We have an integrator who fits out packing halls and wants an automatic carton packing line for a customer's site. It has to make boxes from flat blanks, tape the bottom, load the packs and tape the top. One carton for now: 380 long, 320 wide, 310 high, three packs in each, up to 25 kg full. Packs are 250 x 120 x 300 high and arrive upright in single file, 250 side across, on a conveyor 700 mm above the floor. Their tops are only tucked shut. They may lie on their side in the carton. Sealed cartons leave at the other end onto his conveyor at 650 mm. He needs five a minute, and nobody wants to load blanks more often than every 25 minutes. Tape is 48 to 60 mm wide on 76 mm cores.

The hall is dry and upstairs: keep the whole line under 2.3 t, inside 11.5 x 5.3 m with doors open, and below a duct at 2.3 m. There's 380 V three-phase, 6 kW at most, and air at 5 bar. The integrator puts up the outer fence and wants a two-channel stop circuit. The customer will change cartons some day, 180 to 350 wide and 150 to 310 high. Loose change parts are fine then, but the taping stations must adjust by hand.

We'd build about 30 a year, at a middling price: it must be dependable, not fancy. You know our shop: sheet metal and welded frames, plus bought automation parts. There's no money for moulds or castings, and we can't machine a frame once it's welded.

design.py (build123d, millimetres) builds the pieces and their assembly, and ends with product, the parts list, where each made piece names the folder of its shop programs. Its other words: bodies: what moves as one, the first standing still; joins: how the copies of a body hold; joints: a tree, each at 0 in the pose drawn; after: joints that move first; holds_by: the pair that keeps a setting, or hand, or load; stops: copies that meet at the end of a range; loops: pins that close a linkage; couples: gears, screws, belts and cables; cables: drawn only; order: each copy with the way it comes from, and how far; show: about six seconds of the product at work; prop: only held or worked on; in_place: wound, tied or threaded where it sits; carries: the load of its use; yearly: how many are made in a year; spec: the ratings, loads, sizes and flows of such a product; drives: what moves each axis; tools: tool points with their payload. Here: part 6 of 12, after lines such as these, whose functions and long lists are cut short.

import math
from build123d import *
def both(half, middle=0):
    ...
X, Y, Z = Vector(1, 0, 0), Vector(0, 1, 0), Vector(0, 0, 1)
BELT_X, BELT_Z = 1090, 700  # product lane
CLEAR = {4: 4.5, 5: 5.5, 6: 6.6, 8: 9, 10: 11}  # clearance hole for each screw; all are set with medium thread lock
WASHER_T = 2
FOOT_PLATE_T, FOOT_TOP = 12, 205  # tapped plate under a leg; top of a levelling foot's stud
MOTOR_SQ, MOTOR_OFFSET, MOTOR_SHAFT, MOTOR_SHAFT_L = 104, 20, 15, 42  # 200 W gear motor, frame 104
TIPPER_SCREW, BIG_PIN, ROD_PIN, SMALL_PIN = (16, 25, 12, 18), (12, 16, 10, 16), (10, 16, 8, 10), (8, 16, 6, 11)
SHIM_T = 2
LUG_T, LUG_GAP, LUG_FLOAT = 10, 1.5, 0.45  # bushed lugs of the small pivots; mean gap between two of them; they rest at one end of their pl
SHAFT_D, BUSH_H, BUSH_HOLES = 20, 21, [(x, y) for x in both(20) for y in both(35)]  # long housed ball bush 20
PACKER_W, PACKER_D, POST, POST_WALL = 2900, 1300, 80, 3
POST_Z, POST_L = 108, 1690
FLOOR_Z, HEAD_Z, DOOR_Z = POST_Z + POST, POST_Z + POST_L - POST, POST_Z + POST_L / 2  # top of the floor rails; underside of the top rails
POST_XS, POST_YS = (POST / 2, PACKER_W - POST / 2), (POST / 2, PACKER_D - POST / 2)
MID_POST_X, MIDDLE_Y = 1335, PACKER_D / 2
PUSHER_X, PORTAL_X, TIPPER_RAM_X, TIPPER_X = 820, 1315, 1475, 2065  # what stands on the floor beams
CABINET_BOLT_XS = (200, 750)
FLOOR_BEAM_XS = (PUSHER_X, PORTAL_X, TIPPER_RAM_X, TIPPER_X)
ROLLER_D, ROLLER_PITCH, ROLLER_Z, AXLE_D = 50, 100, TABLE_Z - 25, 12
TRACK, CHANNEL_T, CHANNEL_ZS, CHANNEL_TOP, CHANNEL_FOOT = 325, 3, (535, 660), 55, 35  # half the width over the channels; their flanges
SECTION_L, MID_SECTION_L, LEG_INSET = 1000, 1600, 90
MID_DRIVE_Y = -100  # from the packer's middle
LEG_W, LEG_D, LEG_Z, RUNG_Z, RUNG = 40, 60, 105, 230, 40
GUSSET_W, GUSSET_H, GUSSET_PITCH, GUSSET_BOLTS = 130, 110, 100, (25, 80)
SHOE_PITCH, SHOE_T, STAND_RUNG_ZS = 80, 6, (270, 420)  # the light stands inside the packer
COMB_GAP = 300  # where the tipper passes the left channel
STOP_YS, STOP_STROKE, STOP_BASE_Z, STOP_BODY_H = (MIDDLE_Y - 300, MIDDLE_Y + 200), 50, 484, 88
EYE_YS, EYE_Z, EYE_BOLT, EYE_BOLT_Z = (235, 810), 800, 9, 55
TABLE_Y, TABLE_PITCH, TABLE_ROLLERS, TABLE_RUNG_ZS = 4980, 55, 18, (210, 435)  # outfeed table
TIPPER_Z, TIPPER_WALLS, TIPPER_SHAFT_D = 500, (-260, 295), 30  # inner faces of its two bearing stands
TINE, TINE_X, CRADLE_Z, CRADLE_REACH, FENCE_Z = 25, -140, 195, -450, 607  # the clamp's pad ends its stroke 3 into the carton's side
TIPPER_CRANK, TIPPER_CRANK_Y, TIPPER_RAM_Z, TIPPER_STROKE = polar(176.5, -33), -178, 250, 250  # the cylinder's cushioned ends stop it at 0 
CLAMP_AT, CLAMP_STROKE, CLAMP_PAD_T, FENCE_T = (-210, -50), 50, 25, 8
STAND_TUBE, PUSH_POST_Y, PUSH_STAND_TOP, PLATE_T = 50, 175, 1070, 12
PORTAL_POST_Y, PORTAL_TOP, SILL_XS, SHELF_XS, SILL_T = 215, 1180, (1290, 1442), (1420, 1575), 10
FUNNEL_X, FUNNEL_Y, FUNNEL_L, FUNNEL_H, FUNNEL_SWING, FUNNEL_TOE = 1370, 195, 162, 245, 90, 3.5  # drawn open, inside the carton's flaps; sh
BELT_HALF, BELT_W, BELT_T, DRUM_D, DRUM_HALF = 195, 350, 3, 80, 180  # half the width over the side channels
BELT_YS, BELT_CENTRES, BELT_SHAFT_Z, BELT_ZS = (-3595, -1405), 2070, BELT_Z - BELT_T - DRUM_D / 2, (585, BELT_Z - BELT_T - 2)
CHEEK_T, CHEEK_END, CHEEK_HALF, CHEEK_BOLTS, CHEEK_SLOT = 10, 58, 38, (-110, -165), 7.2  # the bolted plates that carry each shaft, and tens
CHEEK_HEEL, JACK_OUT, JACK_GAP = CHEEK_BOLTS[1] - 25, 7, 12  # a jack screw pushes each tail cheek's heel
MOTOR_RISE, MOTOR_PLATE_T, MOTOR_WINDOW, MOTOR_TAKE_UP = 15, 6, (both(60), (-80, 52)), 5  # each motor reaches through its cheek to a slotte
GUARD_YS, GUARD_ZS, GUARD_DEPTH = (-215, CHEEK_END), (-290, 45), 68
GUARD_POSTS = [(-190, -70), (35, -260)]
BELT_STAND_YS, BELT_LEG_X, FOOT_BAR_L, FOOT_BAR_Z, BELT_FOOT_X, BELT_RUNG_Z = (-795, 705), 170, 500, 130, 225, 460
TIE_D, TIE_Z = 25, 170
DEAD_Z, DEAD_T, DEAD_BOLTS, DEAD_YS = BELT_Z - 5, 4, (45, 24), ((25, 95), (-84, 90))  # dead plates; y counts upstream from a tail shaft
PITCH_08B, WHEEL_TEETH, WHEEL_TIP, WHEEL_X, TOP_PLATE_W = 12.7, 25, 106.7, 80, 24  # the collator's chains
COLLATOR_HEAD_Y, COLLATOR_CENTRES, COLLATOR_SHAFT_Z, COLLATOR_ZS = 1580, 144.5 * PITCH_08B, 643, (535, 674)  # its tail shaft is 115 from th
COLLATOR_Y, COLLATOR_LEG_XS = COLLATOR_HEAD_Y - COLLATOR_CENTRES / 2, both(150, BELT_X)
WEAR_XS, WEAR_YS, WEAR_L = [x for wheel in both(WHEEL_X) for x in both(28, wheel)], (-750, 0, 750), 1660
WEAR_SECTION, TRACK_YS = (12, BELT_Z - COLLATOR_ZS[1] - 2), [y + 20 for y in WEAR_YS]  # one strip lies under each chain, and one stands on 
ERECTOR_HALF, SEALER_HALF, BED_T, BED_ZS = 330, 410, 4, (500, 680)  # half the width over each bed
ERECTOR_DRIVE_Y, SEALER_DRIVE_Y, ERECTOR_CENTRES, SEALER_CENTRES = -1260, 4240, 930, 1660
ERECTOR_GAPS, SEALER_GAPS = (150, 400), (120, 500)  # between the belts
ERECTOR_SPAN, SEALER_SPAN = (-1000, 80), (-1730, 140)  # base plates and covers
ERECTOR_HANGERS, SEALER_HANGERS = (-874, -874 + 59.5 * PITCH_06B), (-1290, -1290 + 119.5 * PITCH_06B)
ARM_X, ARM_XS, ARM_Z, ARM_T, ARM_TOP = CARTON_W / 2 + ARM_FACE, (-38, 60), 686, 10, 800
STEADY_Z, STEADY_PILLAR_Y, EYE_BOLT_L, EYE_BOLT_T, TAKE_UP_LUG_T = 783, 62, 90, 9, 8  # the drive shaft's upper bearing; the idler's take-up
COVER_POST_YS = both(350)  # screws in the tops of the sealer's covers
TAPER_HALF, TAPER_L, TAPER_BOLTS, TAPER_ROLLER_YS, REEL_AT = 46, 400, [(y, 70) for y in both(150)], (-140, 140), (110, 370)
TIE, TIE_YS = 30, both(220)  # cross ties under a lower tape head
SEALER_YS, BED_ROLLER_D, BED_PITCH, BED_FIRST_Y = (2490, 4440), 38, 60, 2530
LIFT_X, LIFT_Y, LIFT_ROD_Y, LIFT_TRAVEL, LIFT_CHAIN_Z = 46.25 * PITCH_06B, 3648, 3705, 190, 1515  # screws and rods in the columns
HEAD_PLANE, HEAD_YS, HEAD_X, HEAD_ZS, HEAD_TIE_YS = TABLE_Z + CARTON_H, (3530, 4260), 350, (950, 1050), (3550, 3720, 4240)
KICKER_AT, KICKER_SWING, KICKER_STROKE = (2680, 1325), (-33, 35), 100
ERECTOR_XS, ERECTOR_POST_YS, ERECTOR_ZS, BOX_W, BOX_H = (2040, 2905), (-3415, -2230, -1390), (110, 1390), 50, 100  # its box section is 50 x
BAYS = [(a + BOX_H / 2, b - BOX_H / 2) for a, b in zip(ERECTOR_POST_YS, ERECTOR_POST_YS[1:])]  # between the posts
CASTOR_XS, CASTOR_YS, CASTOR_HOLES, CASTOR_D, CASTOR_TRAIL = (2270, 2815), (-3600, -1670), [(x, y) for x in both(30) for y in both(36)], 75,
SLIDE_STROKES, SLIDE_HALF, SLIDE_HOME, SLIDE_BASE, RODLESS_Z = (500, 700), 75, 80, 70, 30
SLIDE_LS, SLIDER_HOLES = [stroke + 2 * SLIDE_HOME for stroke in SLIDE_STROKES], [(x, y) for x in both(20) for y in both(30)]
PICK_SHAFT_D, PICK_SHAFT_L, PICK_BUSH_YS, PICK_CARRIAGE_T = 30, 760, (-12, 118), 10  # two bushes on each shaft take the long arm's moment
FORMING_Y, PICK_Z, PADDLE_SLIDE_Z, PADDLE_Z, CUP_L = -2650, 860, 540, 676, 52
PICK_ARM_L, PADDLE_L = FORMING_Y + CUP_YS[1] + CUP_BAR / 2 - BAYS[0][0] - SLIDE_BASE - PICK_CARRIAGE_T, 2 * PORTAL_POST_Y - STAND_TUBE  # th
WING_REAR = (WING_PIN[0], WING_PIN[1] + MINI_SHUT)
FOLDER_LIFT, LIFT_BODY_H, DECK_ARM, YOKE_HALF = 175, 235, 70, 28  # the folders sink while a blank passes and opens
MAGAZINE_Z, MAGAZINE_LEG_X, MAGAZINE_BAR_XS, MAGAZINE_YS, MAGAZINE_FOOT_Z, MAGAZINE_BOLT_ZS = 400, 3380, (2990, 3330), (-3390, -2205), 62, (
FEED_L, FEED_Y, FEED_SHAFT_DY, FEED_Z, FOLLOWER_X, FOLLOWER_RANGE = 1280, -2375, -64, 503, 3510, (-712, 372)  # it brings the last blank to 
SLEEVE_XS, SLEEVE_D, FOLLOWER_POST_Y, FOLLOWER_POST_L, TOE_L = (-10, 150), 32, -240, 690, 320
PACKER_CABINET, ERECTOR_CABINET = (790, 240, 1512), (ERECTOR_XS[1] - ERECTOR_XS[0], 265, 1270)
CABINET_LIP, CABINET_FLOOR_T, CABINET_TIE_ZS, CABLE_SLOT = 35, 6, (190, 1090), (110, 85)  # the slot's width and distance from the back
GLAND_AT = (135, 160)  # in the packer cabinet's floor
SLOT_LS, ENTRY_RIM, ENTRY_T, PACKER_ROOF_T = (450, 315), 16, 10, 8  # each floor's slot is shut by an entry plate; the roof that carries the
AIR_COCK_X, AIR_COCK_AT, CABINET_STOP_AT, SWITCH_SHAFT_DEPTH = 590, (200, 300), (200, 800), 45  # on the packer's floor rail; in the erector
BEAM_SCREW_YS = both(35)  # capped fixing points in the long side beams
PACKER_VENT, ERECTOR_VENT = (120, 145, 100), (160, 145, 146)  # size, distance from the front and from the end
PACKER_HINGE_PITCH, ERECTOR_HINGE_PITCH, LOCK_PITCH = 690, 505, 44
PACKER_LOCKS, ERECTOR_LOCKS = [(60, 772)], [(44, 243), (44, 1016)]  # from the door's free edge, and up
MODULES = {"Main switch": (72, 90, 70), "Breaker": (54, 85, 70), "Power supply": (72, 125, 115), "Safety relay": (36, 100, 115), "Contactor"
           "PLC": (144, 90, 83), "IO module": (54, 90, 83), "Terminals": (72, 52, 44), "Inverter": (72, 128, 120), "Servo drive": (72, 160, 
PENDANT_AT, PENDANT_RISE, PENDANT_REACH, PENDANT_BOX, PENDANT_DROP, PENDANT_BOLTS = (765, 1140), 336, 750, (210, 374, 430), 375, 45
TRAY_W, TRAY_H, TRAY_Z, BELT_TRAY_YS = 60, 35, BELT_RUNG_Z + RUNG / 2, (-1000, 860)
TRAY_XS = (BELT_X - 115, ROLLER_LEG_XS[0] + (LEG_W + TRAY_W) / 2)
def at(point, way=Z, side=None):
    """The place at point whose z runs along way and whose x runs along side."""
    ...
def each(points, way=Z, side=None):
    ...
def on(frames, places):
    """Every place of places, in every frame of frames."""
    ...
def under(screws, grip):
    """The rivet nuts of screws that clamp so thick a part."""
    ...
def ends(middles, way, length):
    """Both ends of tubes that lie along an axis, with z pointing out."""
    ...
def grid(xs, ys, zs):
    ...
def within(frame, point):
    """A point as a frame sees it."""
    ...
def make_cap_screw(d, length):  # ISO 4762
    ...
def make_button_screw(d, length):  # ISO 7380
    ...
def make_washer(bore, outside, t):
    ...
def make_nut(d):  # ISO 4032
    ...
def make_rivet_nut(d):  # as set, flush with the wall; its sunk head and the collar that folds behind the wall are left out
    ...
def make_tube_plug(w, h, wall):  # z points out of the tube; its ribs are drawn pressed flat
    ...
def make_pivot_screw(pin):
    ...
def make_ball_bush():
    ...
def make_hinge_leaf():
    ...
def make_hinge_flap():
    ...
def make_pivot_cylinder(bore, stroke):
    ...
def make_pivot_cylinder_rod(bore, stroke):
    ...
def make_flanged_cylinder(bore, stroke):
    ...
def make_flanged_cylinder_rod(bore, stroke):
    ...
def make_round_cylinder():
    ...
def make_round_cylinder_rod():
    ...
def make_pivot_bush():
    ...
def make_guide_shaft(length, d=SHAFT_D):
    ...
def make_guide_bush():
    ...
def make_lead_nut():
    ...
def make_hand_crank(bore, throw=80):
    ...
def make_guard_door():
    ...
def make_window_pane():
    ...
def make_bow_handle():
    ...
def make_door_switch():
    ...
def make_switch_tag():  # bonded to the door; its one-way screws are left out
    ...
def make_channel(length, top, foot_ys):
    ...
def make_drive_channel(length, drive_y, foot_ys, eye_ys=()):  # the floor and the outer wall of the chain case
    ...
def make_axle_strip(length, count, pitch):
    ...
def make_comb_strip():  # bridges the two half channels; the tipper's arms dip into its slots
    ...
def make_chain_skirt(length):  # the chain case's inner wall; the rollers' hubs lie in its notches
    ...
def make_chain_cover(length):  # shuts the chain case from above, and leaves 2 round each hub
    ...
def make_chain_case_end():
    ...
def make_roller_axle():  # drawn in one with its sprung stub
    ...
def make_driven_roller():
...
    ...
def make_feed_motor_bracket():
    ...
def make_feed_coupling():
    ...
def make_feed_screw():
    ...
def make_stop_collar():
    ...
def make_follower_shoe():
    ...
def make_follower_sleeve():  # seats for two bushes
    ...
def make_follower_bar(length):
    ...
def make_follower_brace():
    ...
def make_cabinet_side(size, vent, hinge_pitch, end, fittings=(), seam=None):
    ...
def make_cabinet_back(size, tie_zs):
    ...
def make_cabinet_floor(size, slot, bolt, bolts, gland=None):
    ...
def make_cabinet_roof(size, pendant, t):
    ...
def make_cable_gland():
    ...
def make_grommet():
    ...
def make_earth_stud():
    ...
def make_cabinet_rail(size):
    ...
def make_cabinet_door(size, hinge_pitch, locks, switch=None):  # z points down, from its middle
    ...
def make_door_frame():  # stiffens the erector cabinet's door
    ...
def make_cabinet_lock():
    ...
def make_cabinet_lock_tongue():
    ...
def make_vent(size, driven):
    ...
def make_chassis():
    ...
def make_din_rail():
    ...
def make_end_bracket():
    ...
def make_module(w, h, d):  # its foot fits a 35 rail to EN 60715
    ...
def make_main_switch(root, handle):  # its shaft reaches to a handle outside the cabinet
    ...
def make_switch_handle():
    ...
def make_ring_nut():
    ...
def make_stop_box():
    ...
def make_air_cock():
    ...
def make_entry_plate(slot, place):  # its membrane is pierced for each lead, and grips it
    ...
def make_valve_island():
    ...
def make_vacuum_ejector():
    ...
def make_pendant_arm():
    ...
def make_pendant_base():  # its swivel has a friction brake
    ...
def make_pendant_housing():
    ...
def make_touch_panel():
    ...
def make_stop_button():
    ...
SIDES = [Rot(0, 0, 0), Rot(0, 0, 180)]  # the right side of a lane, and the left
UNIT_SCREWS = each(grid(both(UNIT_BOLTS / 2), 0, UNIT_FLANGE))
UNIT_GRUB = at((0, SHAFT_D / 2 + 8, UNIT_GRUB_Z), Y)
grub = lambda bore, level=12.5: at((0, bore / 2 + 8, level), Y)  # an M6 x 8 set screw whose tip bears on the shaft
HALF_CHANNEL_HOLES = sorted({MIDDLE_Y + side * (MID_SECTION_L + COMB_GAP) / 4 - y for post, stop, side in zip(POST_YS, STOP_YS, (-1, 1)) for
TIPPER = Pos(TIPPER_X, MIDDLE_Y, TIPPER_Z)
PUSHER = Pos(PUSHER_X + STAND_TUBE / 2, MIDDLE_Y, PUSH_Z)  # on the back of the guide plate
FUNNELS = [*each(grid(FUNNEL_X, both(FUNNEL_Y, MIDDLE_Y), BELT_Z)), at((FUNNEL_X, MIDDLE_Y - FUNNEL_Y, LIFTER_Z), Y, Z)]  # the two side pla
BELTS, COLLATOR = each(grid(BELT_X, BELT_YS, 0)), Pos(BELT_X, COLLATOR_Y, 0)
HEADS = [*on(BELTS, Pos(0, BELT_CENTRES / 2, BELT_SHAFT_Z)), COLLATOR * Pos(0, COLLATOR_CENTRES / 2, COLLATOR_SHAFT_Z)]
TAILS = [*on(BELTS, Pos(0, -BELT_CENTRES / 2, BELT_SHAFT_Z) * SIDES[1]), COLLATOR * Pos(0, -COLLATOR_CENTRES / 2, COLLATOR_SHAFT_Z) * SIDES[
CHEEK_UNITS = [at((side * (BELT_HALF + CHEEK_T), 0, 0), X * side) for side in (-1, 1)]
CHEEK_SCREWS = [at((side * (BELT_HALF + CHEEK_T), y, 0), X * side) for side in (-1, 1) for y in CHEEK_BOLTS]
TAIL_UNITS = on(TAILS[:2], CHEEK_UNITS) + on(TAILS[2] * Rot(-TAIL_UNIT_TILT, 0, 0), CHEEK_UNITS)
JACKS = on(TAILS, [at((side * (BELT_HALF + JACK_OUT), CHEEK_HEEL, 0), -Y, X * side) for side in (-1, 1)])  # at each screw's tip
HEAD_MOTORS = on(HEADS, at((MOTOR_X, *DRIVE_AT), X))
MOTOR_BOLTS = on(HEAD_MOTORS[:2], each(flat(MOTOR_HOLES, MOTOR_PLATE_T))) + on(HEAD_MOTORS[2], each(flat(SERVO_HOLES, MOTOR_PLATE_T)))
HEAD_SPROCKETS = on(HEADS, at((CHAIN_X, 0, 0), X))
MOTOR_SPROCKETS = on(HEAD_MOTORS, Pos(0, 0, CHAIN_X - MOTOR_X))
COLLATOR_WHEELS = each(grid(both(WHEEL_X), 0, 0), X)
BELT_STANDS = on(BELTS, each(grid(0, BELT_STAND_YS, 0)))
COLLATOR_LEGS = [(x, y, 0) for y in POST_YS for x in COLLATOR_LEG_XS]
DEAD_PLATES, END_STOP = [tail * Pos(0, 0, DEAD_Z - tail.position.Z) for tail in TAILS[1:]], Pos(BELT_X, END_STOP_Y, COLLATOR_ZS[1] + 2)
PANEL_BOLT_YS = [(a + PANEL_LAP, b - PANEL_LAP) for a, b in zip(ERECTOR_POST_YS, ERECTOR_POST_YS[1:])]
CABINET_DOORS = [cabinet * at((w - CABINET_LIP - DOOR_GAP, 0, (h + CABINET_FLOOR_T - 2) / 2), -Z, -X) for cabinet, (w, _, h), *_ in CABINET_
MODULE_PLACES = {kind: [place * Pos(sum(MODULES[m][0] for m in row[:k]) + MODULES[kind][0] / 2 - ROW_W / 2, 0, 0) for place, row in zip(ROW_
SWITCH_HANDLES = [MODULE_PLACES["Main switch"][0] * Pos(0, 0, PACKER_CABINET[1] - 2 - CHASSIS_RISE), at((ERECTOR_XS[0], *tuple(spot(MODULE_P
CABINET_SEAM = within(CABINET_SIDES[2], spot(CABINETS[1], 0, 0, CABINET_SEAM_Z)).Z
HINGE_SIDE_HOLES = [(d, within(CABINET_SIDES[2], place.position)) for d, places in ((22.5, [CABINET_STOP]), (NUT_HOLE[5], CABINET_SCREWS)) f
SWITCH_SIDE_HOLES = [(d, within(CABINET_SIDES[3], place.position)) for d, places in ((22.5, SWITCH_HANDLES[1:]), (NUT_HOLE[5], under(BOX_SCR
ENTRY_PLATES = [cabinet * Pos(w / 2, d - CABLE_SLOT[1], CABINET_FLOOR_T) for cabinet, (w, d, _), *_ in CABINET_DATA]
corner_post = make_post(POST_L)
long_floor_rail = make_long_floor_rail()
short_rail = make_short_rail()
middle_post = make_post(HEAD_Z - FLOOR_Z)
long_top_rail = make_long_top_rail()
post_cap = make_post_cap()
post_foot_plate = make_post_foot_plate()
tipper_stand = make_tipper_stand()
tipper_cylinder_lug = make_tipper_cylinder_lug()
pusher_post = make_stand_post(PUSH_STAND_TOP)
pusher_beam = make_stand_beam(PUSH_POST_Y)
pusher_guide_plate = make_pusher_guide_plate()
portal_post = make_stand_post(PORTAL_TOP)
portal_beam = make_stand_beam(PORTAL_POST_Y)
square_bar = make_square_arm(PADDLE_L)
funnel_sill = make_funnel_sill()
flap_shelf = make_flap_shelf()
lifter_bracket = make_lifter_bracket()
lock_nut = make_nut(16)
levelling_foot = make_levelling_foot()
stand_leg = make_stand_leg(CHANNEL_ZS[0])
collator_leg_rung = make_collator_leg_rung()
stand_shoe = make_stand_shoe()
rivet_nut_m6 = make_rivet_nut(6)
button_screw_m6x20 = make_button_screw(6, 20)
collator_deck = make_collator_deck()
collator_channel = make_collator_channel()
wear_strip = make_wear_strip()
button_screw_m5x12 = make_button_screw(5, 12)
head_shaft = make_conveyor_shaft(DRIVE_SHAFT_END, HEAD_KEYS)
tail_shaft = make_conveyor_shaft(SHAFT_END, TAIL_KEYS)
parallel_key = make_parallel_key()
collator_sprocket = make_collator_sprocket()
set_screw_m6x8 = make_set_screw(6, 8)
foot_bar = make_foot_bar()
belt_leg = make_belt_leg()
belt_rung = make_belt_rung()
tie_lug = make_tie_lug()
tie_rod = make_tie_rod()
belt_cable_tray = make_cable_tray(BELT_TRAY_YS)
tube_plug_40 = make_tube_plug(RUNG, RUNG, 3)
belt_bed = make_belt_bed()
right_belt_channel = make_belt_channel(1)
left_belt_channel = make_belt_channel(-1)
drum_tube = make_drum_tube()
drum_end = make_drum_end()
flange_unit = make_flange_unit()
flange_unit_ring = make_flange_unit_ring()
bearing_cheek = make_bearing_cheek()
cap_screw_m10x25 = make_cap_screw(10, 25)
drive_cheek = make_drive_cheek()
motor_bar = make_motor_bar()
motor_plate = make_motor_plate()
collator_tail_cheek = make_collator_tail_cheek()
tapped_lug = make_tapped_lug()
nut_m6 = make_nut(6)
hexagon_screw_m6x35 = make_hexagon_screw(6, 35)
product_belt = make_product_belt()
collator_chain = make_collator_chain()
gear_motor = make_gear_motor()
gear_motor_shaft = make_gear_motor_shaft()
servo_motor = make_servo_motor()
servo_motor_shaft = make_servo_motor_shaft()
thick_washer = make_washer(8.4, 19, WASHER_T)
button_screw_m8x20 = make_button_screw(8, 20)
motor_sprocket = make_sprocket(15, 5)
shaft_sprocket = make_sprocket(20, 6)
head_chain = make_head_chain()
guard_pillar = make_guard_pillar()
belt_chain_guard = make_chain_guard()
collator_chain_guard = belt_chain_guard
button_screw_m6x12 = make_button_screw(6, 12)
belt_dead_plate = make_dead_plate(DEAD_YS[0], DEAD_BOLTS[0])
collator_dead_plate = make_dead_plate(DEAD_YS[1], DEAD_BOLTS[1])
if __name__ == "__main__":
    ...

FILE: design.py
    pusher_face = make_pusher_face()
    tube_plug_50x80 = make_tube_plug(STAND_TUBE, POST, 3)
    rotary_actuator = make_rotary_actuator()
    rotary_actuator_shaft = make_rotary_actuator_shaft()
    funnel_stem = make_funnel_stem()
    funnel_plate = make_funnel_plate()
    lifter_finger = make_lifter_finger()
    tipper_shaft = make_tipper_shaft()
    tipper_arm = make_tipper_arm()
    tipper_crank = make_tipper_crank()
    tine = make_tine()
    cradle_bar = make_cradle_bar()
    cradle_plate = make_cradle_plate()
    tipper_fence = make_tipper_fence()
    tube_plug_25 = make_tube_plug(TINE, TINE, 2.5)
    clamp_cylinder = make_flanged_cylinder(32, CLAMP_STROKE)
    clamp_cylinder_rod = make_flanged_cylinder_rod(32, CLAMP_STROKE)
    clamp_pad = make_clamp_pad()

    tipper_cylinder = make_pivot_cylinder(63, TIPPER_STROKE)
    tipper_cylinder_rod = make_pivot_cylinder_rod(63, TIPPER_STROKE)
    pivot_shim = make_washer(16.1, 22, SHIM_T)
    tipper_pivot_screw = make_pivot_screw(TIPPER_SCREW)
    conveyor_leg = make_conveyor_leg()
    table_leg = conveyor_leg
    conveyor_rung = make_conveyor_rung()
    roller_cable_tray = make_cable_tray(both(SECTION_L / 2 - LEG_INSET + LEG_D / 2))
    table_rung = conveyor_rung
    leg_foot_plate = make_leg_foot_plate()
    leg_gusset = make_leg_gusset()
    roller_channel = make_channel(SECTION_L, CHANNEL_TOP, [y + dy for y in both(SECTION_L / 2 - LEG_INSET) for dy in both(GUSSET_PITCH / 2)])
    axle_strip = make_axle_strip(SECTION_L, 10, ROLLER_PITCH)
    table_channel = make_channel(SECTION_L, 22, [y + dy for y in both(SECTION_L / 2 - LEG_INSET) for dy in both(GUSSET_PITCH / 2)])
    table_axle_strip = make_axle_strip(SECTION_L, TABLE_ROLLERS, TABLE_PITCH)
    comb_strip = make_comb_strip()
    half_channel = make_channel((MID_SECTION_L - COMB_GAP) / 2, CHANNEL_TOP, HALF_CHANNEL_HOLES)
    roller_axle = make_roller_axle()
    blue_roller = make_driven_roller()
    packer_roller = blue_roller
    table_roller = make_idler_roller(ROLLER_D, 2 * (TRACK - CHANNEL_T))
    drive_channel = make_drive_channel(SECTION_L, 0, [y + dy for y in both(SECTION_L / 2 - LEG_INSET) for dy in both(GUSSET_PITCH / 2)])
    chain_skirt = make_chain_skirt(SECTION_L)
    drive_box = make_drive_box()
    packer_channel = make_drive_channel(MID_SECTION_L, MID_DRIVE_Y, [*[y + dy - MIDDLE_Y for y in POST_YS for dy in both(SHOE_PITCH / 2)], *[y - MIDDLE_Y for y in STOP_YS]], [y - MIDDLE_Y for y in EYE_YS])
    packer_axle_strip = make_axle_strip(MID_SECTION_L, 16, ROLLER_PITCH)
    packer_chain_skirt = make_chain_skirt(MID_SECTION_L)
    roller_loop = make_roller_loop()
    button_screw_m8x16 = make_button_screw(8, 16)
    roller_drive_chain = make_roller_drive_chain()
    drive_box_lid = make_drive_box_lid()
    oiling_cover = make_oiling_cover()
    chain_case_end = make_chain_case_end()
    chain_cover = make_chain_cover(SECTION_L)
    packer_chain_cover = make_chain_cover(MID_SECTION_L)
    stop_hanger = make_stop_hanger()
    stop_cylinder = make_guided_cylinder(STOP_STROKE, STOP_BODY_H)
    stop_cylinder_plate = make_guided_cylinder_plate(STOP_BODY_H)
    stop_blade = make_stop_blade()
    link_plate = make_link_plate()
    packer_cabinet_floor = make_cabinet_floor(PACKER_CABINET, SLOT_LS[0], CLEAR[6], [(POST + PACKER_CABINET[0] - x, POST / 2) for x in CABINET_BOLT_XS], GLAND_AT)
    erector_cabinet_floor = make_cabinet_floor(ERECTOR_CABINET, SLOT_LS[1], CLEAR[8], [(x + dx - ERECTOR_XS[0], CASTOR_YS[0] + dy - BAYS[0][0] + BOX_H + ERECTOR_CABINET[1]) for x in CASTOR_XS for dx, dy in CASTOR_HOLES])
    packer_cabinet_side = make_cabinet_side(PACKER_CABINET, PACKER_VENT, None, 1)
    packer_cabinet_hinge_side = make_cabinet_side(PACKER_CABINET, PACKER_VENT, PACKER_HINGE_PITCH, 1)
    erector_cabinet_hinge_side = make_cabinet_side(ERECTOR_CABINET, ERECTOR_VENT, ERECTOR_HINGE_PITCH, -1, HINGE_SIDE_HOLES, (CABINET_SEAM, -1))
    erector_cabinet_lower_side = make_cabinet_side(ERECTOR_CABINET, ERECTOR_VENT, ERECTOR_HINGE_PITCH, -1, (), (CABINET_SEAM, 1))
    erector_cabinet_side = make_cabinet_side(ERECTOR_CABINET, ERECTOR_VENT, None, -1, SWITCH_SIDE_HOLES)
    packer_cabinet_back = make_cabinet_back(PACKER_CABINET, ())
    erector_cabinet_back = make_cabinet_back(ERECTOR_CABINET, CABINET_TIE_ZS)
    packer_cabinet_rail = make_cabinet_rail(PACKER_CABINET)
    erector_cabinet_rail = make_cabinet_rail(ERECTOR_CABINET)
    earth_stud = make_earth_stud()
    packer_cabinet_roof = make_cabinet_roof(PACKER_CABINET, (POST + PACKER_CABINET[0] - PENDANT_AT[0], PACKER_D - PENDANT_AT[1]), PACKER_ROOF_T)
    erector_cabinet_roof = make_cabinet_roof(ERECTOR_CABINET, None, 2)
    cable_gland = make_cable_gland()
    grommet = make_grommet()
    round_fan = make_vent(PACKER_VENT[0], True)
    round_grille = make_vent(PACKER_VENT[0], False)
    filter_fan = make_vent(ERECTOR_VENT[0], True)
    inlet_filter = make_vent(ERECTOR_VENT[0], False)
    castor = make_castor()
    castor_wheel = make_castor_wheel()
    nut_m8 = make_nut(8)
    rivet_nut_m8 = make_rivet_nut(8)
    cabinet_spacer = make_washer(8.4, 24, 12)
    cap_screw_m8x35 = make_cap_screw(8, 35)
    packer_entry_plate = make_entry_plate(SLOT_LS[0], ENTRY_PLATES[0])
    erector_entry_plate = make_entry_plate(SLOT_LS[1], ENTRY_PLATES[1])
    near_post = make_erector_post(0)
    cross_beam = make_cross_beam()
    long_side_beam = make_box_beam(BOX_H, BAYS[0][1] - BAYS[0][0], BEAM_SCREW_YS)
    mid_post = make_erector_post(1)
    short_side_beam = make_box_beam(BOX_H, BAYS[1][1] - BAYS[1][0])
    side_rail = make_box_beam(BOX_W, BAYS[1][1] - BAYS[1][0])
    end_post = make_erector_post(2)
    cross_rail = make_cross_rail()
    erector_post_cap = make_erector_post_cap()
    castor_beam = make_castor_beam()
    hold_down_guide = make_hold_down_guide()
    lift_bearer = make_lift_bearer()
    slide_bearer = make_box_beam(BOX_H, ERECTOR_POST_YS[1] - ERECTOR_POST_YS[0] + BOX_H - 20)
    pick_end = make_pick_end((-SLIDE_HALF, 0, SLIDE_HALF))
    pick_cylinder_bracket = make_pick_end((0,))
    slide_end = make_slide_end()
    magazine_beam = make_box_beam(BOX_W, MAGAZINE_LEG_X + BOX_W / 2 - ERECTOR_XS[1])
    magazine_leg = make_magazine_leg()
    magazine_bar = make_box_beam(BOX_W, MAGAZINE_YS[1] - MAGAZINE_YS[0] + BOX_W)
    rail_bearer = make_rail_bearer()
    blank_runner = make_blank_runner()
    blank_lip = make_blank_lip()
    blank_finger = make_blank_finger()
    blank_guide = make_blank_guide()
    feed_end = make_feed_end()
    feed_motor_bracket = make_feed_motor_bracket()
    eye_tab = make_eye_tab()
    magazine_inner_leg = make_magazine_inner_leg()
    erector_arm_plate = make_arm_plate(ERECTOR_CENTRES, ERECTOR_SPAN)
    sealer_arm_plate = make_arm_plate(SEALER_CENTRES, SEALER_SPAN)
    erector_belt_backing = make_belt_backing(ERECTOR_CENTRES)
    sealer_belt_backing = make_belt_backing(SEALER_CENTRES)
    arm_hanger = make_arm_hanger()
    motor_seat_web = make_motor_seat_web()
    motor_seat = make_motor_seat()
    steady_pillar = make_arm_pillar(STEADY_Z)
    cover_post = make_arm_pillar(ARM_TOP - 2)
    take_up_lug = make_take_up_lug()
    guide_bush = make_guide_bush()
    pulley_shaft = make_pulley_shaft()
    coupling = make_coupling()
    drive_pulley = make_drive_pulley()
    idler_pulley = make_idler_pulley()
    ball_bearing = make_outer_ring(32, 20.4, 9)
    ball_bearing_ring = make_inner_ring(15, 20.4, 9)
    idler_axle = make_idler_axle()
    erector_belt = make_side_belt(ERECTOR_CENTRES)
    sealer_belt = make_side_belt(SEALER_CENTRES)
    eye_bolt = make_eye_bolt()
    steady_plate = make_steady_plate()
    erector_arm_cover = make_arm_cover(ERECTOR_SPAN)
    sealer_arm_cover = make_arm_cover(SEALER_SPAN, COVER_POST_YS)
    erector_width_screw = make_width_screw(ERECTOR_HALF, ERECTOR_GAPS)
    width_nut = make_lead_nut()
    sealer_width_screw = make_width_screw(SEALER_HALF, SEALER_GAPS)
    erector_cross_shaft = make_guide_shaft(2 * (ERECTOR_HALF - BED_T))
    erector_width_chain = make_link_chain(ERECTOR_HANGERS)
    sealer_width_chain = make_link_chain(SEALER_HANGERS)
    left_erector_side = make_erector_side(-1)
    erector_bed_tie = make_bed_tie(ERECTOR_HALF)
    erector_seat_rail = make_erector_seat_rail()
    right_erector_side = make_erector_side(1)
    left_sealer_side = make_sealer_side(-1)
    sealer_axle_strip = make_sealer_axle_strip()
    column = make_column()
    column_floor = make_column_floor()
    switch_box = make_switch_box()
    air_set = make_air_set()
    kicker_valve = make_kicker_valve()
    sealer_roller = make_idler_roller(BED_ROLLER_D, 2 * (SEALER_HALF - BED_T))
    short_roller = make_idler_roller(BED_ROLLER_D, SEALER_HALF - BED_T - TAPER_HALF)
    sealer_bed_tie = make_bed_tie(SEALER_HALF)
    sealer_seat_rail = make_sealer_seat_rail()
    tape_head = make_tape_head()
    tape_roll = make_tape_roll()
    peel_shim = make_washer(8.4, 20, SHIM_T)
    right_sealer_side = make_sealer_side(1)
    nut_m10 = make_nut(10)
    hand_crank = make_hand_crank(SHAFT_D, 50)
    inner_leg = make_inner_leg()
    angle_leg = make_angle_leg()
    end_tie = make_end_tie()
    screen_post = make_screen_post()
    screen_rail = make_screen_rail()
    screen_mullion = make_screen_mullion()
    screen_pane = make_screen_pane()
    bow_handle = make_bow_handle()
    bearing_cup = make_bearing_cup()
    button_screw_m5x20 = make_button_screw(5, 20)
    head_side = make_head_side()
    head_side_plug = make_tube_plug(RUNG, HEAD_ZS[1] - HEAD_ZS[0], 2)
    head_tie = make_head_tie()
    lift_lug = make_lift_lug()
    head_rail = make_head_rail()
    folding_rod = make_folding_rod()
    beam_cheek = make_beam_cheek()
    beam_top = make_beam_top()
    kicker_lug = make_kicker_lug()
    beam_bulkhead = make_beam_bulkhead()
    kicker_hub = make_kicker_hub()
    kicker_arm = make_kicker_arm()
    kicker_foot = make_kicker_foot()
    kicker_pin = make_kicker_pin()
    kicker_cylinder = make_pivot_cylinder(40, KICKER_STROKE)
    kicker_cylinder_rod = make_pivot_cylinder_rod(40, KICKER_STROKE)
    big_pivot_screw = make_pivot_screw(BIG_PIN)
    hood_top = make_hood_top()
    hood_side = make_hood_side()
    ski_sole = make_ski_sole()
    ski_side = make_ski_side()
    ski_keel = make_ski_keel()
    lift_screw = make_lift_screw()
    lead_nut = width_nut
    bridge = make_bridge()
    cap_screw_m5x25 = make_cap_screw(5, 25)
    nut_m5 = make_nut(5)
    lift_chain = make_link_chain(both(LIFT_X))
    bridge_lid = make_bridge_lid()
    lift_crank = make_hand_crank(15)
    folder_lift_cylinder = make_guided_cylinder(FOLDER_LIFT, LIFT_BODY_H)
    folder_lift_plate = make_guided_cylinder_plate(LIFT_BODY_H)
    folder_deck = make_folder_deck()
    deck_web = make_deck_web()
    deck_cap = make_deck_cap()
    folder_stand = make_folder_stand()
    folder_cylinder_lug = make_folder_cylinder_lug()
    folder_lever = make_folder_lever()
    folder_finger = make_folder_finger()
    folder_plate = make_folder_plate()
    pivot_bush = make_pivot_bush()
    pivot_screw = make_pivot_screw(SMALL_PIN)
    round_cylinder = make_round_cylinder()
    round_cylinder_rod = make_round_cylinder_rod()
    rod_pivot_screw = make_pivot_screw(ROD_PIN)
    skid = make_skid()
    pick_carriage = make_pick_carriage()
    carriage = make_carriage()
    pick_arm = make_square_arm(PICK_ARM_L)
    cup_plate = make_cup_plate()
    wing_knuckle = make_wing_knuckle(0)
    top_wing_knuckle = make_wing_knuckle(WING_REAR[1] + 16)
    paddle_post = make_square_arm(PADDLE_Z + RUNG - PADDLE_SLIDE_Z)
    ball_bush = make_ball_bush()
    pick_ball_bush = make_pick_ball_bush()
    rodless_cylinder_slider = make_rodless_slider()
    rodless_cylinder = make_rodless_cylinder(SLIDE_LS[0])
    long_rodless_cylinder = make_rodless_cylinder(SLIDE_LS[1])
    pick_shaft = make_guide_shaft(PICK_SHAFT_L, PICK_SHAFT_D)
    long_slide_shaft = make_guide_shaft(SLIDE_LS[1])
    wing = make_wing()
    wing_lever = make_wing_lever()
    suction_cup = make_suction_cup()
    near_magazine_rail = make_magazine_rail(False)
    far_magazine_rail = make_magazine_rail(True)
    follower_shoe = make_follower_shoe()
    follower_sleeve = make_follower_sleeve()
    follower_post = make_follower_bar(FOLLOWER_POST_L)
    follower_toe = make_follower_bar(TOE_L)
    follower_brace = make_follower_brace()
    tube_plug_30 = make_tube_plug(TIE, TIE, 3)
    feed_shaft = make_guide_shaft(FEED_L - SHIM_T)
    stop_collar = make_stop_collar()
    feed_motor = make_feed_motor()
    feed_motor_shaft = make_feed_motor_shaft()
    feed_coupling = make_feed_coupling()
    feed_screw = make_feed_screw()
    tube_plug_50 = make_tube_plug(BOX_W, BOX_W, 3)
    hold_down_beam = make_hold_down_beam()
    hold_down_shoe = make_hold_down_shoe()
    hold_down_plate = make_hold_down_plate()
    hold_down_rib = make_hold_down_rib()
    balancer = make_balancer()
    long_side_panel = make_side_panel(PANEL_BOLT_YS[0])
    short_side_panel = make_side_panel(PANEL_BOLT_YS[1])
    door_switch = make_door_switch()
    side_door = make_side_door()
    switch_tag = make_switch_tag()
    grab_bar = make_grab_bar()
    hinge_leaf = make_hinge_leaf()
    hinge_flap = make_hinge_flap()
    chassis = make_chassis()
    din_rail = make_din_rail()
    main_switch = make_main_switch((0, 0, SWITCH_SHAFT_DEPTH), within(MODULE_PLACES["Main switch"][0], SWITCH_HANDLES[0].position))
    side_main_switch = make_main_switch((0, 0, SWITCH_SHAFT_DEPTH), within(MODULE_PLACES["Main switch"][1], SWITCH_HANDLES[1].position))
    breaker = make_module(*MODULES["Breaker"])
    power_supply = make_module(*MODULES["Power supply"])
    safety_relay = make_module(*MODULES["Safety relay"])
    contactor = make_module(*MODULES["Contactor"])
    plc = make_module(*MODULES["PLC"])
    io_module = make_module(*MODULES["IO module"])
    inverter = make_module(*MODULES["Inverter"])
    servo_drive = make_module(*MODULES["Servo drive"])
    stepper_drive = make_module(*MODULES["Stepper drive"])
    network_switch = make_module(*MODULES["Network switch"])
    terminals = make_module(*MODULES["Terminals"])
    end_bracket = make_end_bracket()
    valve_island = make_valve_island()
    vacuum_ejector = make_vacuum_ejector()
    pendant_base = make_pendant_base()
    pendant_arm = make_pendant_arm()
    pendant_housing = make_pendant_housing()
    touch_panel = make_touch_panel()
    stop_button = make_stop_button()
    packer_cabinet_door = make_cabinet_door(PACKER_CABINET, PACKER_HINGE_PITCH, PACKER_LOCKS, within(CABINET_DOORS[0], SWITCH_HANDLES[0].position))
    erector_cabinet_door = make_cabinet_door(ERECTOR_CABINET, ERECTOR_HINGE_PITCH, ERECTOR_LOCKS)
    door_frame = make_door_frame()
    cabinet_lock = make_cabinet_lock()
    cabinet_lock_tongue = make_cabinet_lock_tongue()
    switch_handle = make_switch_handle()
    ring_nut = make_ring_nut()
    stop_box = make_stop_box()
    air_cock = make_air_cock()
    carton = make_carton()
    product_pack = make_product_pack()
    guard_door = make_guard_door()
    window_pane = make_window_pane()

    assembly = Compound(children=[
        # Packer frame
        *[p * corner_post for p in [at((x, y, DOOR_Z), free.cross(inward), free) for x, inward in zip(POST_XS, (X, -X)) for y, free in zip(POST_YS, (Y, -Y))]],  # Corner post
        *[p * long_floor_rail for p in each(grid(POST, POST_YS, POST_Z + POST / 2))],  # Long floor rail
        *[p * short_rail for p in each(grid((*POST_XS, *FLOOR_BEAM_XS), POST, POST_Z + POST / 2))],  # Short rail
        *[p * middle_post for p in [at((MID_POST_X, y, DOOR_Z), way) for y, way in zip(POST_YS, (Z, -Z))]],  # Middle post
        *[p * long_top_rail for p in each(grid(POST, POST_YS, HEAD_Z + POST / 2))],  # Long top rail
        *[p * short_rail for p in each(grid(POST_XS, POST, HEAD_Z + POST / 2))],  # Short rail
        *[p * post_cap for p in each(grid(POST_XS, POST_YS, POST_Z + POST_L))],  # Post cap
        *[p * post_foot_plate for p in each(grid(POST_XS, POST_YS, POST_Z - FOOT_PLATE_T))],  # Post foot plate
        *[p * tipper_stand for p in on(TIPPER, each(grid(0, (TIPPER_WALLS[0] - PLATE_T, TIPPER_WALLS[1]), 0)))],  # Tipper stand
        Pos(TIPPER_RAM_X, MIDDLE_Y + TIPPER_CRANK_Y, TIPPER_RAM_Z) * tipper_cylinder_lug,  # Tipper cylinder lug-1
        *[p * pusher_post for p in each(grid(PUSHER_X, both(PUSH_POST_Y, MIDDLE_Y), FLOOR_Z))],  # Pusher post
        Pos(PUSHER_X, MIDDLE_Y, PUSH_STAND_TOP - POST / 2) * pusher_beam,  # Pusher beam-1
        PUSHER * pusher_guide_plate,  # Pusher guide plate-1
        *[p * portal_post for p in each(grid(PORTAL_X, both(PORTAL_POST_Y, MIDDLE_Y), FLOOR_Z))],  # Portal post
        Pos(PORTAL_X, MIDDLE_Y, PORTAL_TOP - POST / 2) * portal_beam,  # Portal beam-1
        Pos(PORTAL_X - 2, MIDDLE_Y, BELT_Z - SILL_T - 20) * at((0, -PADDLE_L / 2, 0), Y) * square_bar,  # Square bar-1
        Pos(FUNNEL_X, MIDDLE_Y, BELT_Z) * funnel_sill,  # Funnel sill-1
        Pos(FUNNEL_X, MIDDLE_Y, BELT_Z) * flap_shelf,  # Flap shelf-1
        FUNNELS[2] * lifter_bracket,  # Lifter bracket-1
        *[p * lock_nut for p in each(grid(POST_XS, POST_YS, POST_Z - FOOT_PLATE_T), -Z)],  # Lock nut
        *[p * levelling_foot for p in each(grid(POST_XS, POST_YS, 0))],  # Levelling foot
        # Collator
        *[p * stand_leg for p in each([(x, y, FLOOR_Z + SHOE_T) for x, y, _ in COLLATOR_LEGS])],  # Stand leg
        *[p * collator_leg_rung for p in each([(COLLATOR_LEG_XS[0] + RUNG / 2, y, z) for y in POST_YS for z in STAND_RUNG_ZS])],  # Collator leg rung
        *[p * stand_shoe for p in on(each(COLLATOR_LEGS), [Pos(0, 0, FLOOR_Z), at((0, 0, COLLATOR_ZS[0] - SHOE_T), Z, Y)])],  # Stand shoe
        *[p * rivet_nut_m6 for p in under(on(each(COLLATOR_LEGS), each(grid(both(SHOE_PITCH / 2), 0, FLOOR_Z + SHOE_T))), SHOE_T)],  # Rivet nut M6
        *[p * button_screw_m6x20 for p in on(each(COLLATOR_LEGS), each(grid(both(SHOE_PITCH / 2), 0, FLOOR_Z + SHOE_T)))],  # Button screw M6x20
        COLLATOR * Pos(0, 0, COLLATOR_ZS[1]) * collator_deck,  # Collator deck-1
        COLLATOR * Pos(BELT_HALF, 0, COLLATOR_ZS[0]) * collator_channel,  # Collator channel-1
        COLLATOR * SIDES[1] * Pos(BELT_HALF, 0, COLLATOR_ZS[0]) * collator_channel,  # Collator channel-2
        *[p * wear_strip for p in on(COLLATOR, each(grid(WEAR_XS, 0, COLLATOR_ZS[1] + 2)))],  # Wear strip
        *[p * wear_strip for p in on(COLLATOR, each(grid(both(WHEEL_X, -WEAR_SECTION[1] / 2), 0, COLLATOR_ZS[1] + 2 + WEAR_SECTION[0] / 2), X, -Z))],  # Wear strip
        *[p * button_screw_m5x12 for p in on(COLLATOR, each(grid(WEAR_XS, WEAR_YS, COLLATOR_ZS[1]) + grid(both(WHEEL_X), TRACK_YS, COLLATOR_ZS[1]), -Z))],  # Button screw M5x12
        HEADS[2] * at((0, 0, 0), X) * head_shaft,  # Head shaft-1

        TAILS[2] * at((0, 0, 0), X) * tail_shaft,  # Tail shaft-1
        *[p * parallel_key for p in on([HEADS[2], TAILS[2]], on(COLLATOR_WHEELS, Pos(0, 0, 9)))],  # Parallel key
        *[p * collator_sprocket for p in on([HEADS[2], TAILS[2]], COLLATOR_WHEELS)],  # Collator sprocket
        *[p * set_screw_m6x8 for p in on(on([HEADS[2], TAILS[2]], COLLATOR_WHEELS), grub(SHAFT_D))],  # Set screw M6x8
        # Product belts: stands, beds and drums
        *[p * foot_bar for p in on(BELT_STANDS, Pos(0, 0, FOOT_BAR_Z))],  # Foot bar
        *[p * belt_leg for p in on(BELT_STANDS, each(grid(both(BELT_LEG_X), 0, FOOT_BAR_Z + RUNG / 2)))],  # Belt leg
        *[p * belt_rung for p in on(BELT_STANDS, Pos(0, 0, BELT_RUNG_Z))],  # Belt rung
        *[p * stand_shoe for p in on(BELT_STANDS, each(grid(both(BELT_LEG_X), 0, BELT_ZS[0] - SHOE_T), Z, Y))],  # Stand shoe
        *[p * tie_lug for p in on(BELT_STANDS, Pos(0, 0, TIE_Z))],  # Tie lug
        *[p * tie_rod for p in on(BELTS, at((0, BELT_STAND_YS[0] - 30, TIE_Z), Y))],  # Tie rod
        *[p * belt_cable_tray for p in each(grid(TRAY_XS[0], BELT_YS, TRAY_Z))],  # Belt cable tray
        *[p * levelling_foot for p in on(BELT_STANDS, each(grid(both(BELT_FOOT_X), 0, 0)))],  # Levelling foot
        *[p * lock_nut for p in on(BELT_STANDS, each(grid(both(BELT_FOOT_X), 0, FOOT_BAR_Z - RUNG / 2), -Z))],  # Lock nut
        *[p * lock_nut for p in on(BELT_STANDS, each(grid(both(BELT_FOOT_X), 0, FOOT_BAR_Z + RUNG / 2)))],  # Lock nut
        *[p * tube_plug_40 for p in ends(on(BELT_STANDS, Pos(0, 0, FOOT_BAR_Z)), X, FOOT_BAR_L)],  # Tube plug 40
        *[p * belt_bed for p in on(BELTS, Pos(0, 0, BELT_ZS[1]))],  # Belt bed
        *[p * right_belt_channel for p in on(BELTS, Pos(BELT_HALF, 0, BELT_ZS[0]))],  # Right belt channel
        *[p * left_belt_channel for p in on(BELTS, Pos(-BELT_HALF, 0, BELT_ZS[0]))],  # Left belt channel
        *[p * rivet_nut_m6 for p in under(on(BELT_STANDS, each(grid(both(BELT_LEG_X), both(SHOE_PITCH / 2), BELT_ZS[0] - SHOE_T), -Z)), SHOE_T)],  # Rivet nut M6
        *[p * button_screw_m6x20 for p in on(BELT_STANDS, each(grid(both(BELT_LEG_X), both(SHOE_PITCH / 2), BELT_ZS[0] - SHOE_T), -Z))],  # Button screw M6x20
        *[p * head_shaft for p in on(HEADS[:2], at((0, 0, 0), X))],  # Head shaft
        *[p * tail_shaft for p in on(TAILS[:2], at((0, 0, 0), X))],  # Tail shaft
        *[p * drum_tube for p in on(HEADS[:2], at((0, 0, 0), X))],  # Drum tube
        *[p * drum_tube for p in on(TAILS[:2], at((0, 0, 0), X))],  # Drum tube
        *[p * drum_end for p in on(HEADS[:2], each(grid(both(DRUM_HALF + 3), 0, 0), X))],  # Drum end
        *[p * drum_end for p in on(TAILS[:2], each(grid(both(DRUM_HALF + 3), 0, 0), X))],  # Drum end
        # Cheeks, bearings and drives of belts and collator
        *[p * flange_unit for p in on(HEADS, CHEEK_UNITS[0])],  # Flange unit
        *[p * flange_unit_ring for p in on(HEADS, CHEEK_UNITS[0])],  # Flange unit ring
        *[p * bearing_cheek for p in on(HEADS, Pos(-BELT_HALF - CHEEK_T / 2, 0, 0))],  # Bearing cheek
        *[p * cap_screw_m10x25 for p in on(on(HEADS, CHEEK_UNITS[0]), UNIT_SCREWS)],  # Cap screw M10x25
        *[p * flange_unit for p in on(HEADS, CHEEK_UNITS[1])],  # Flange unit
        *[p * flange_unit_ring for p in on(HEADS, CHEEK_UNITS[1])],  # Flange unit ring
        *[p * drive_cheek for p in on(HEADS[:2], Pos(BELT_HALF, 0, 0))],  # Drive cheek
        HEADS[2] * Pos(BELT_HALF, 0, 0) * drive_cheek,  # Drive cheek-3
        *[p * motor_bar for p in on(HEAD_MOTORS, each(grid(both(MOTOR_WINDOW[0][1] + 10), 0, 0)))],  # Motor bar
        *[p * motor_plate for p in HEAD_MOTORS[:2]],  # Motor plate
        HEAD_MOTORS[2] * motor_plate,  # Motor plate-3
        *[p * cap_screw_m10x25 for p in on(on(HEADS, CHEEK_UNITS[1]), UNIT_SCREWS)],  # Cap screw M10x25
        *[p * flange_unit for p in TAIL_UNITS],  # Flange unit
        *[p * flange_unit_ring for p in TAIL_UNITS],  # Flange unit ring
        *[p * bearing_cheek for p in on(TAILS[:2], each(grid(both(BELT_HALF + CHEEK_T / 2), 0, 0)))],  # Bearing cheek
        *[p * collator_tail_cheek for p in on(TAILS[2], each(grid(both(BELT_HALF + CHEEK_T / 2), 0, 0)))],  # Collator tail cheek
        *[p * cap_screw_m10x25 for p in on(TAIL_UNITS, UNIT_SCREWS)],  # Cap screw M10x25
        *[p * set_screw_m6x8 for p in on(on(HEADS, CHEEK_UNITS), UNIT_GRUB)],  # Set screw M6x8
        *[p * set_screw_m6x8 for p in on(TAIL_UNITS, UNIT_GRUB)],  # Set screw M6x8
        *[p * rivet_nut_m6 for p in under(on(HEADS, CHEEK_SCREWS), CHEEK_T)],  # Rivet nut M6
        *[p * button_screw_m6x20 for p in on(HEADS, CHEEK_SCREWS)],  # Button screw M6x20
        *[p * rivet_nut_m6 for p in under(on(TAILS, CHEEK_SCREWS), CHEEK_T)],  # Rivet nut M6
        *[p * button_screw_m6x20 for p in on(TAILS, CHEEK_SCREWS)],  # Button screw M6x20
        *[p * tapped_lug for p in on(JACKS, Pos(0, 0, JACK_GAP))],  # Tapped lug
        *[p * nut_m6 for p in on(JACKS, Pos(0, 0, JACK_GAP + LUG_T))],  # Nut M6
        *[p * hexagon_screw_m6x35 for p in on(JACKS, Pos(0, 0, 35))],  # Hexagon screw M6x35
        *[p * product_belt for p in on(HEADS[:2], at((0, 0, 0), X))],  # Product belt
        *[p * collator_chain for p in on(HEADS[2], COLLATOR_WHEELS)],  # Collator chain
        *[p * gear_motor for p in HEAD_MOTORS[:2]],  # Gear motor
        *[p * gear_motor_shaft for p in HEAD_MOTORS[:2]],  # Gear motor shaft
        HEAD_MOTORS[2] * servo_motor,  # Servo motor-1
        HEAD_MOTORS[2] * servo_motor_shaft,  # Servo motor shaft-1
        *[p * thick_washer for p in MOTOR_BOLTS],  # Thick washer
        *[p * button_screw_m8x20 for p in on(MOTOR_BOLTS[:8], Pos(0, 0, WASHER_T))],  # Button screw M8x20
        *[p * button_screw_m8x20 for p in on(MOTOR_BOLTS[8:], Pos(0, 0, WASHER_T))],  # Button screw M8x20
        *[p * motor_sprocket for p in MOTOR_SPROCKETS],  # Motor sprocket
        *[p * set_screw_m6x8 for p in on(MOTOR_SPROCKETS, grub(MOTOR_SHAFT))],  # Set screw M6x8
        *[p * parallel_key for p in on(HEAD_SPROCKETS, Pos(0, 0, 9))],  # Parallel key
        *[p * shaft_sprocket for p in HEAD_SPROCKETS],  # Shaft sprocket
        *[p * set_screw_m6x8 for p in on(HEAD_SPROCKETS, grub(SHAFT_D))],  # Set screw M6x8
        *[p * head_chain for p in HEAD_SPROCKETS],  # Head chain
        *[p * guard_pillar for p in on(HEADS, each([(BELT_HALF + CHEEK_T, *corner) for corner in GUARD_POSTS], X))],  # Guard pillar
        *[p * belt_chain_guard for p in on(HEADS[:2], at((BELT_HALF + CHEEK_T + GUARD_DEPTH, 0, 0), Z, Y))],  # Belt chain guard
        HEADS[2] * at((BELT_HALF + CHEEK_T + GUARD_DEPTH, 0, 0), Z, Y) * collator_chain_guard,  # Collator chain guard-1
        *[p * button_screw_m6x12 for p in on(HEADS, each([(BELT_HALF + CHEEK_T + GUARD_DEPTH, *corner) for corner in GUARD_POSTS], X))],  # Button screw M6x12
        DEAD_PLATES[0] * belt_dead_plate,  # Belt dead plate-1
        DEAD_PLATES[1] * collator_dead_plate,  # Collator dead plate-1
        *[p * button_screw_m5x12 for p in [plate * Pos(x, y, DEAD_T) for plate, y in zip(DEAD_PLATES, DEAD_BOLTS) for x in both(BELT_HALF + CHEEK_T / 2)]],  # Button screw M5x12
        *[p * rivet_nut_m6 for p in under(on(each(COLLATOR_LEGS), each(grid(0, both(SHOE_PITCH / 2), COLLATOR_ZS[0] - SHOE_T), -Z)), SHOE_T)],  # Rivet nut M6
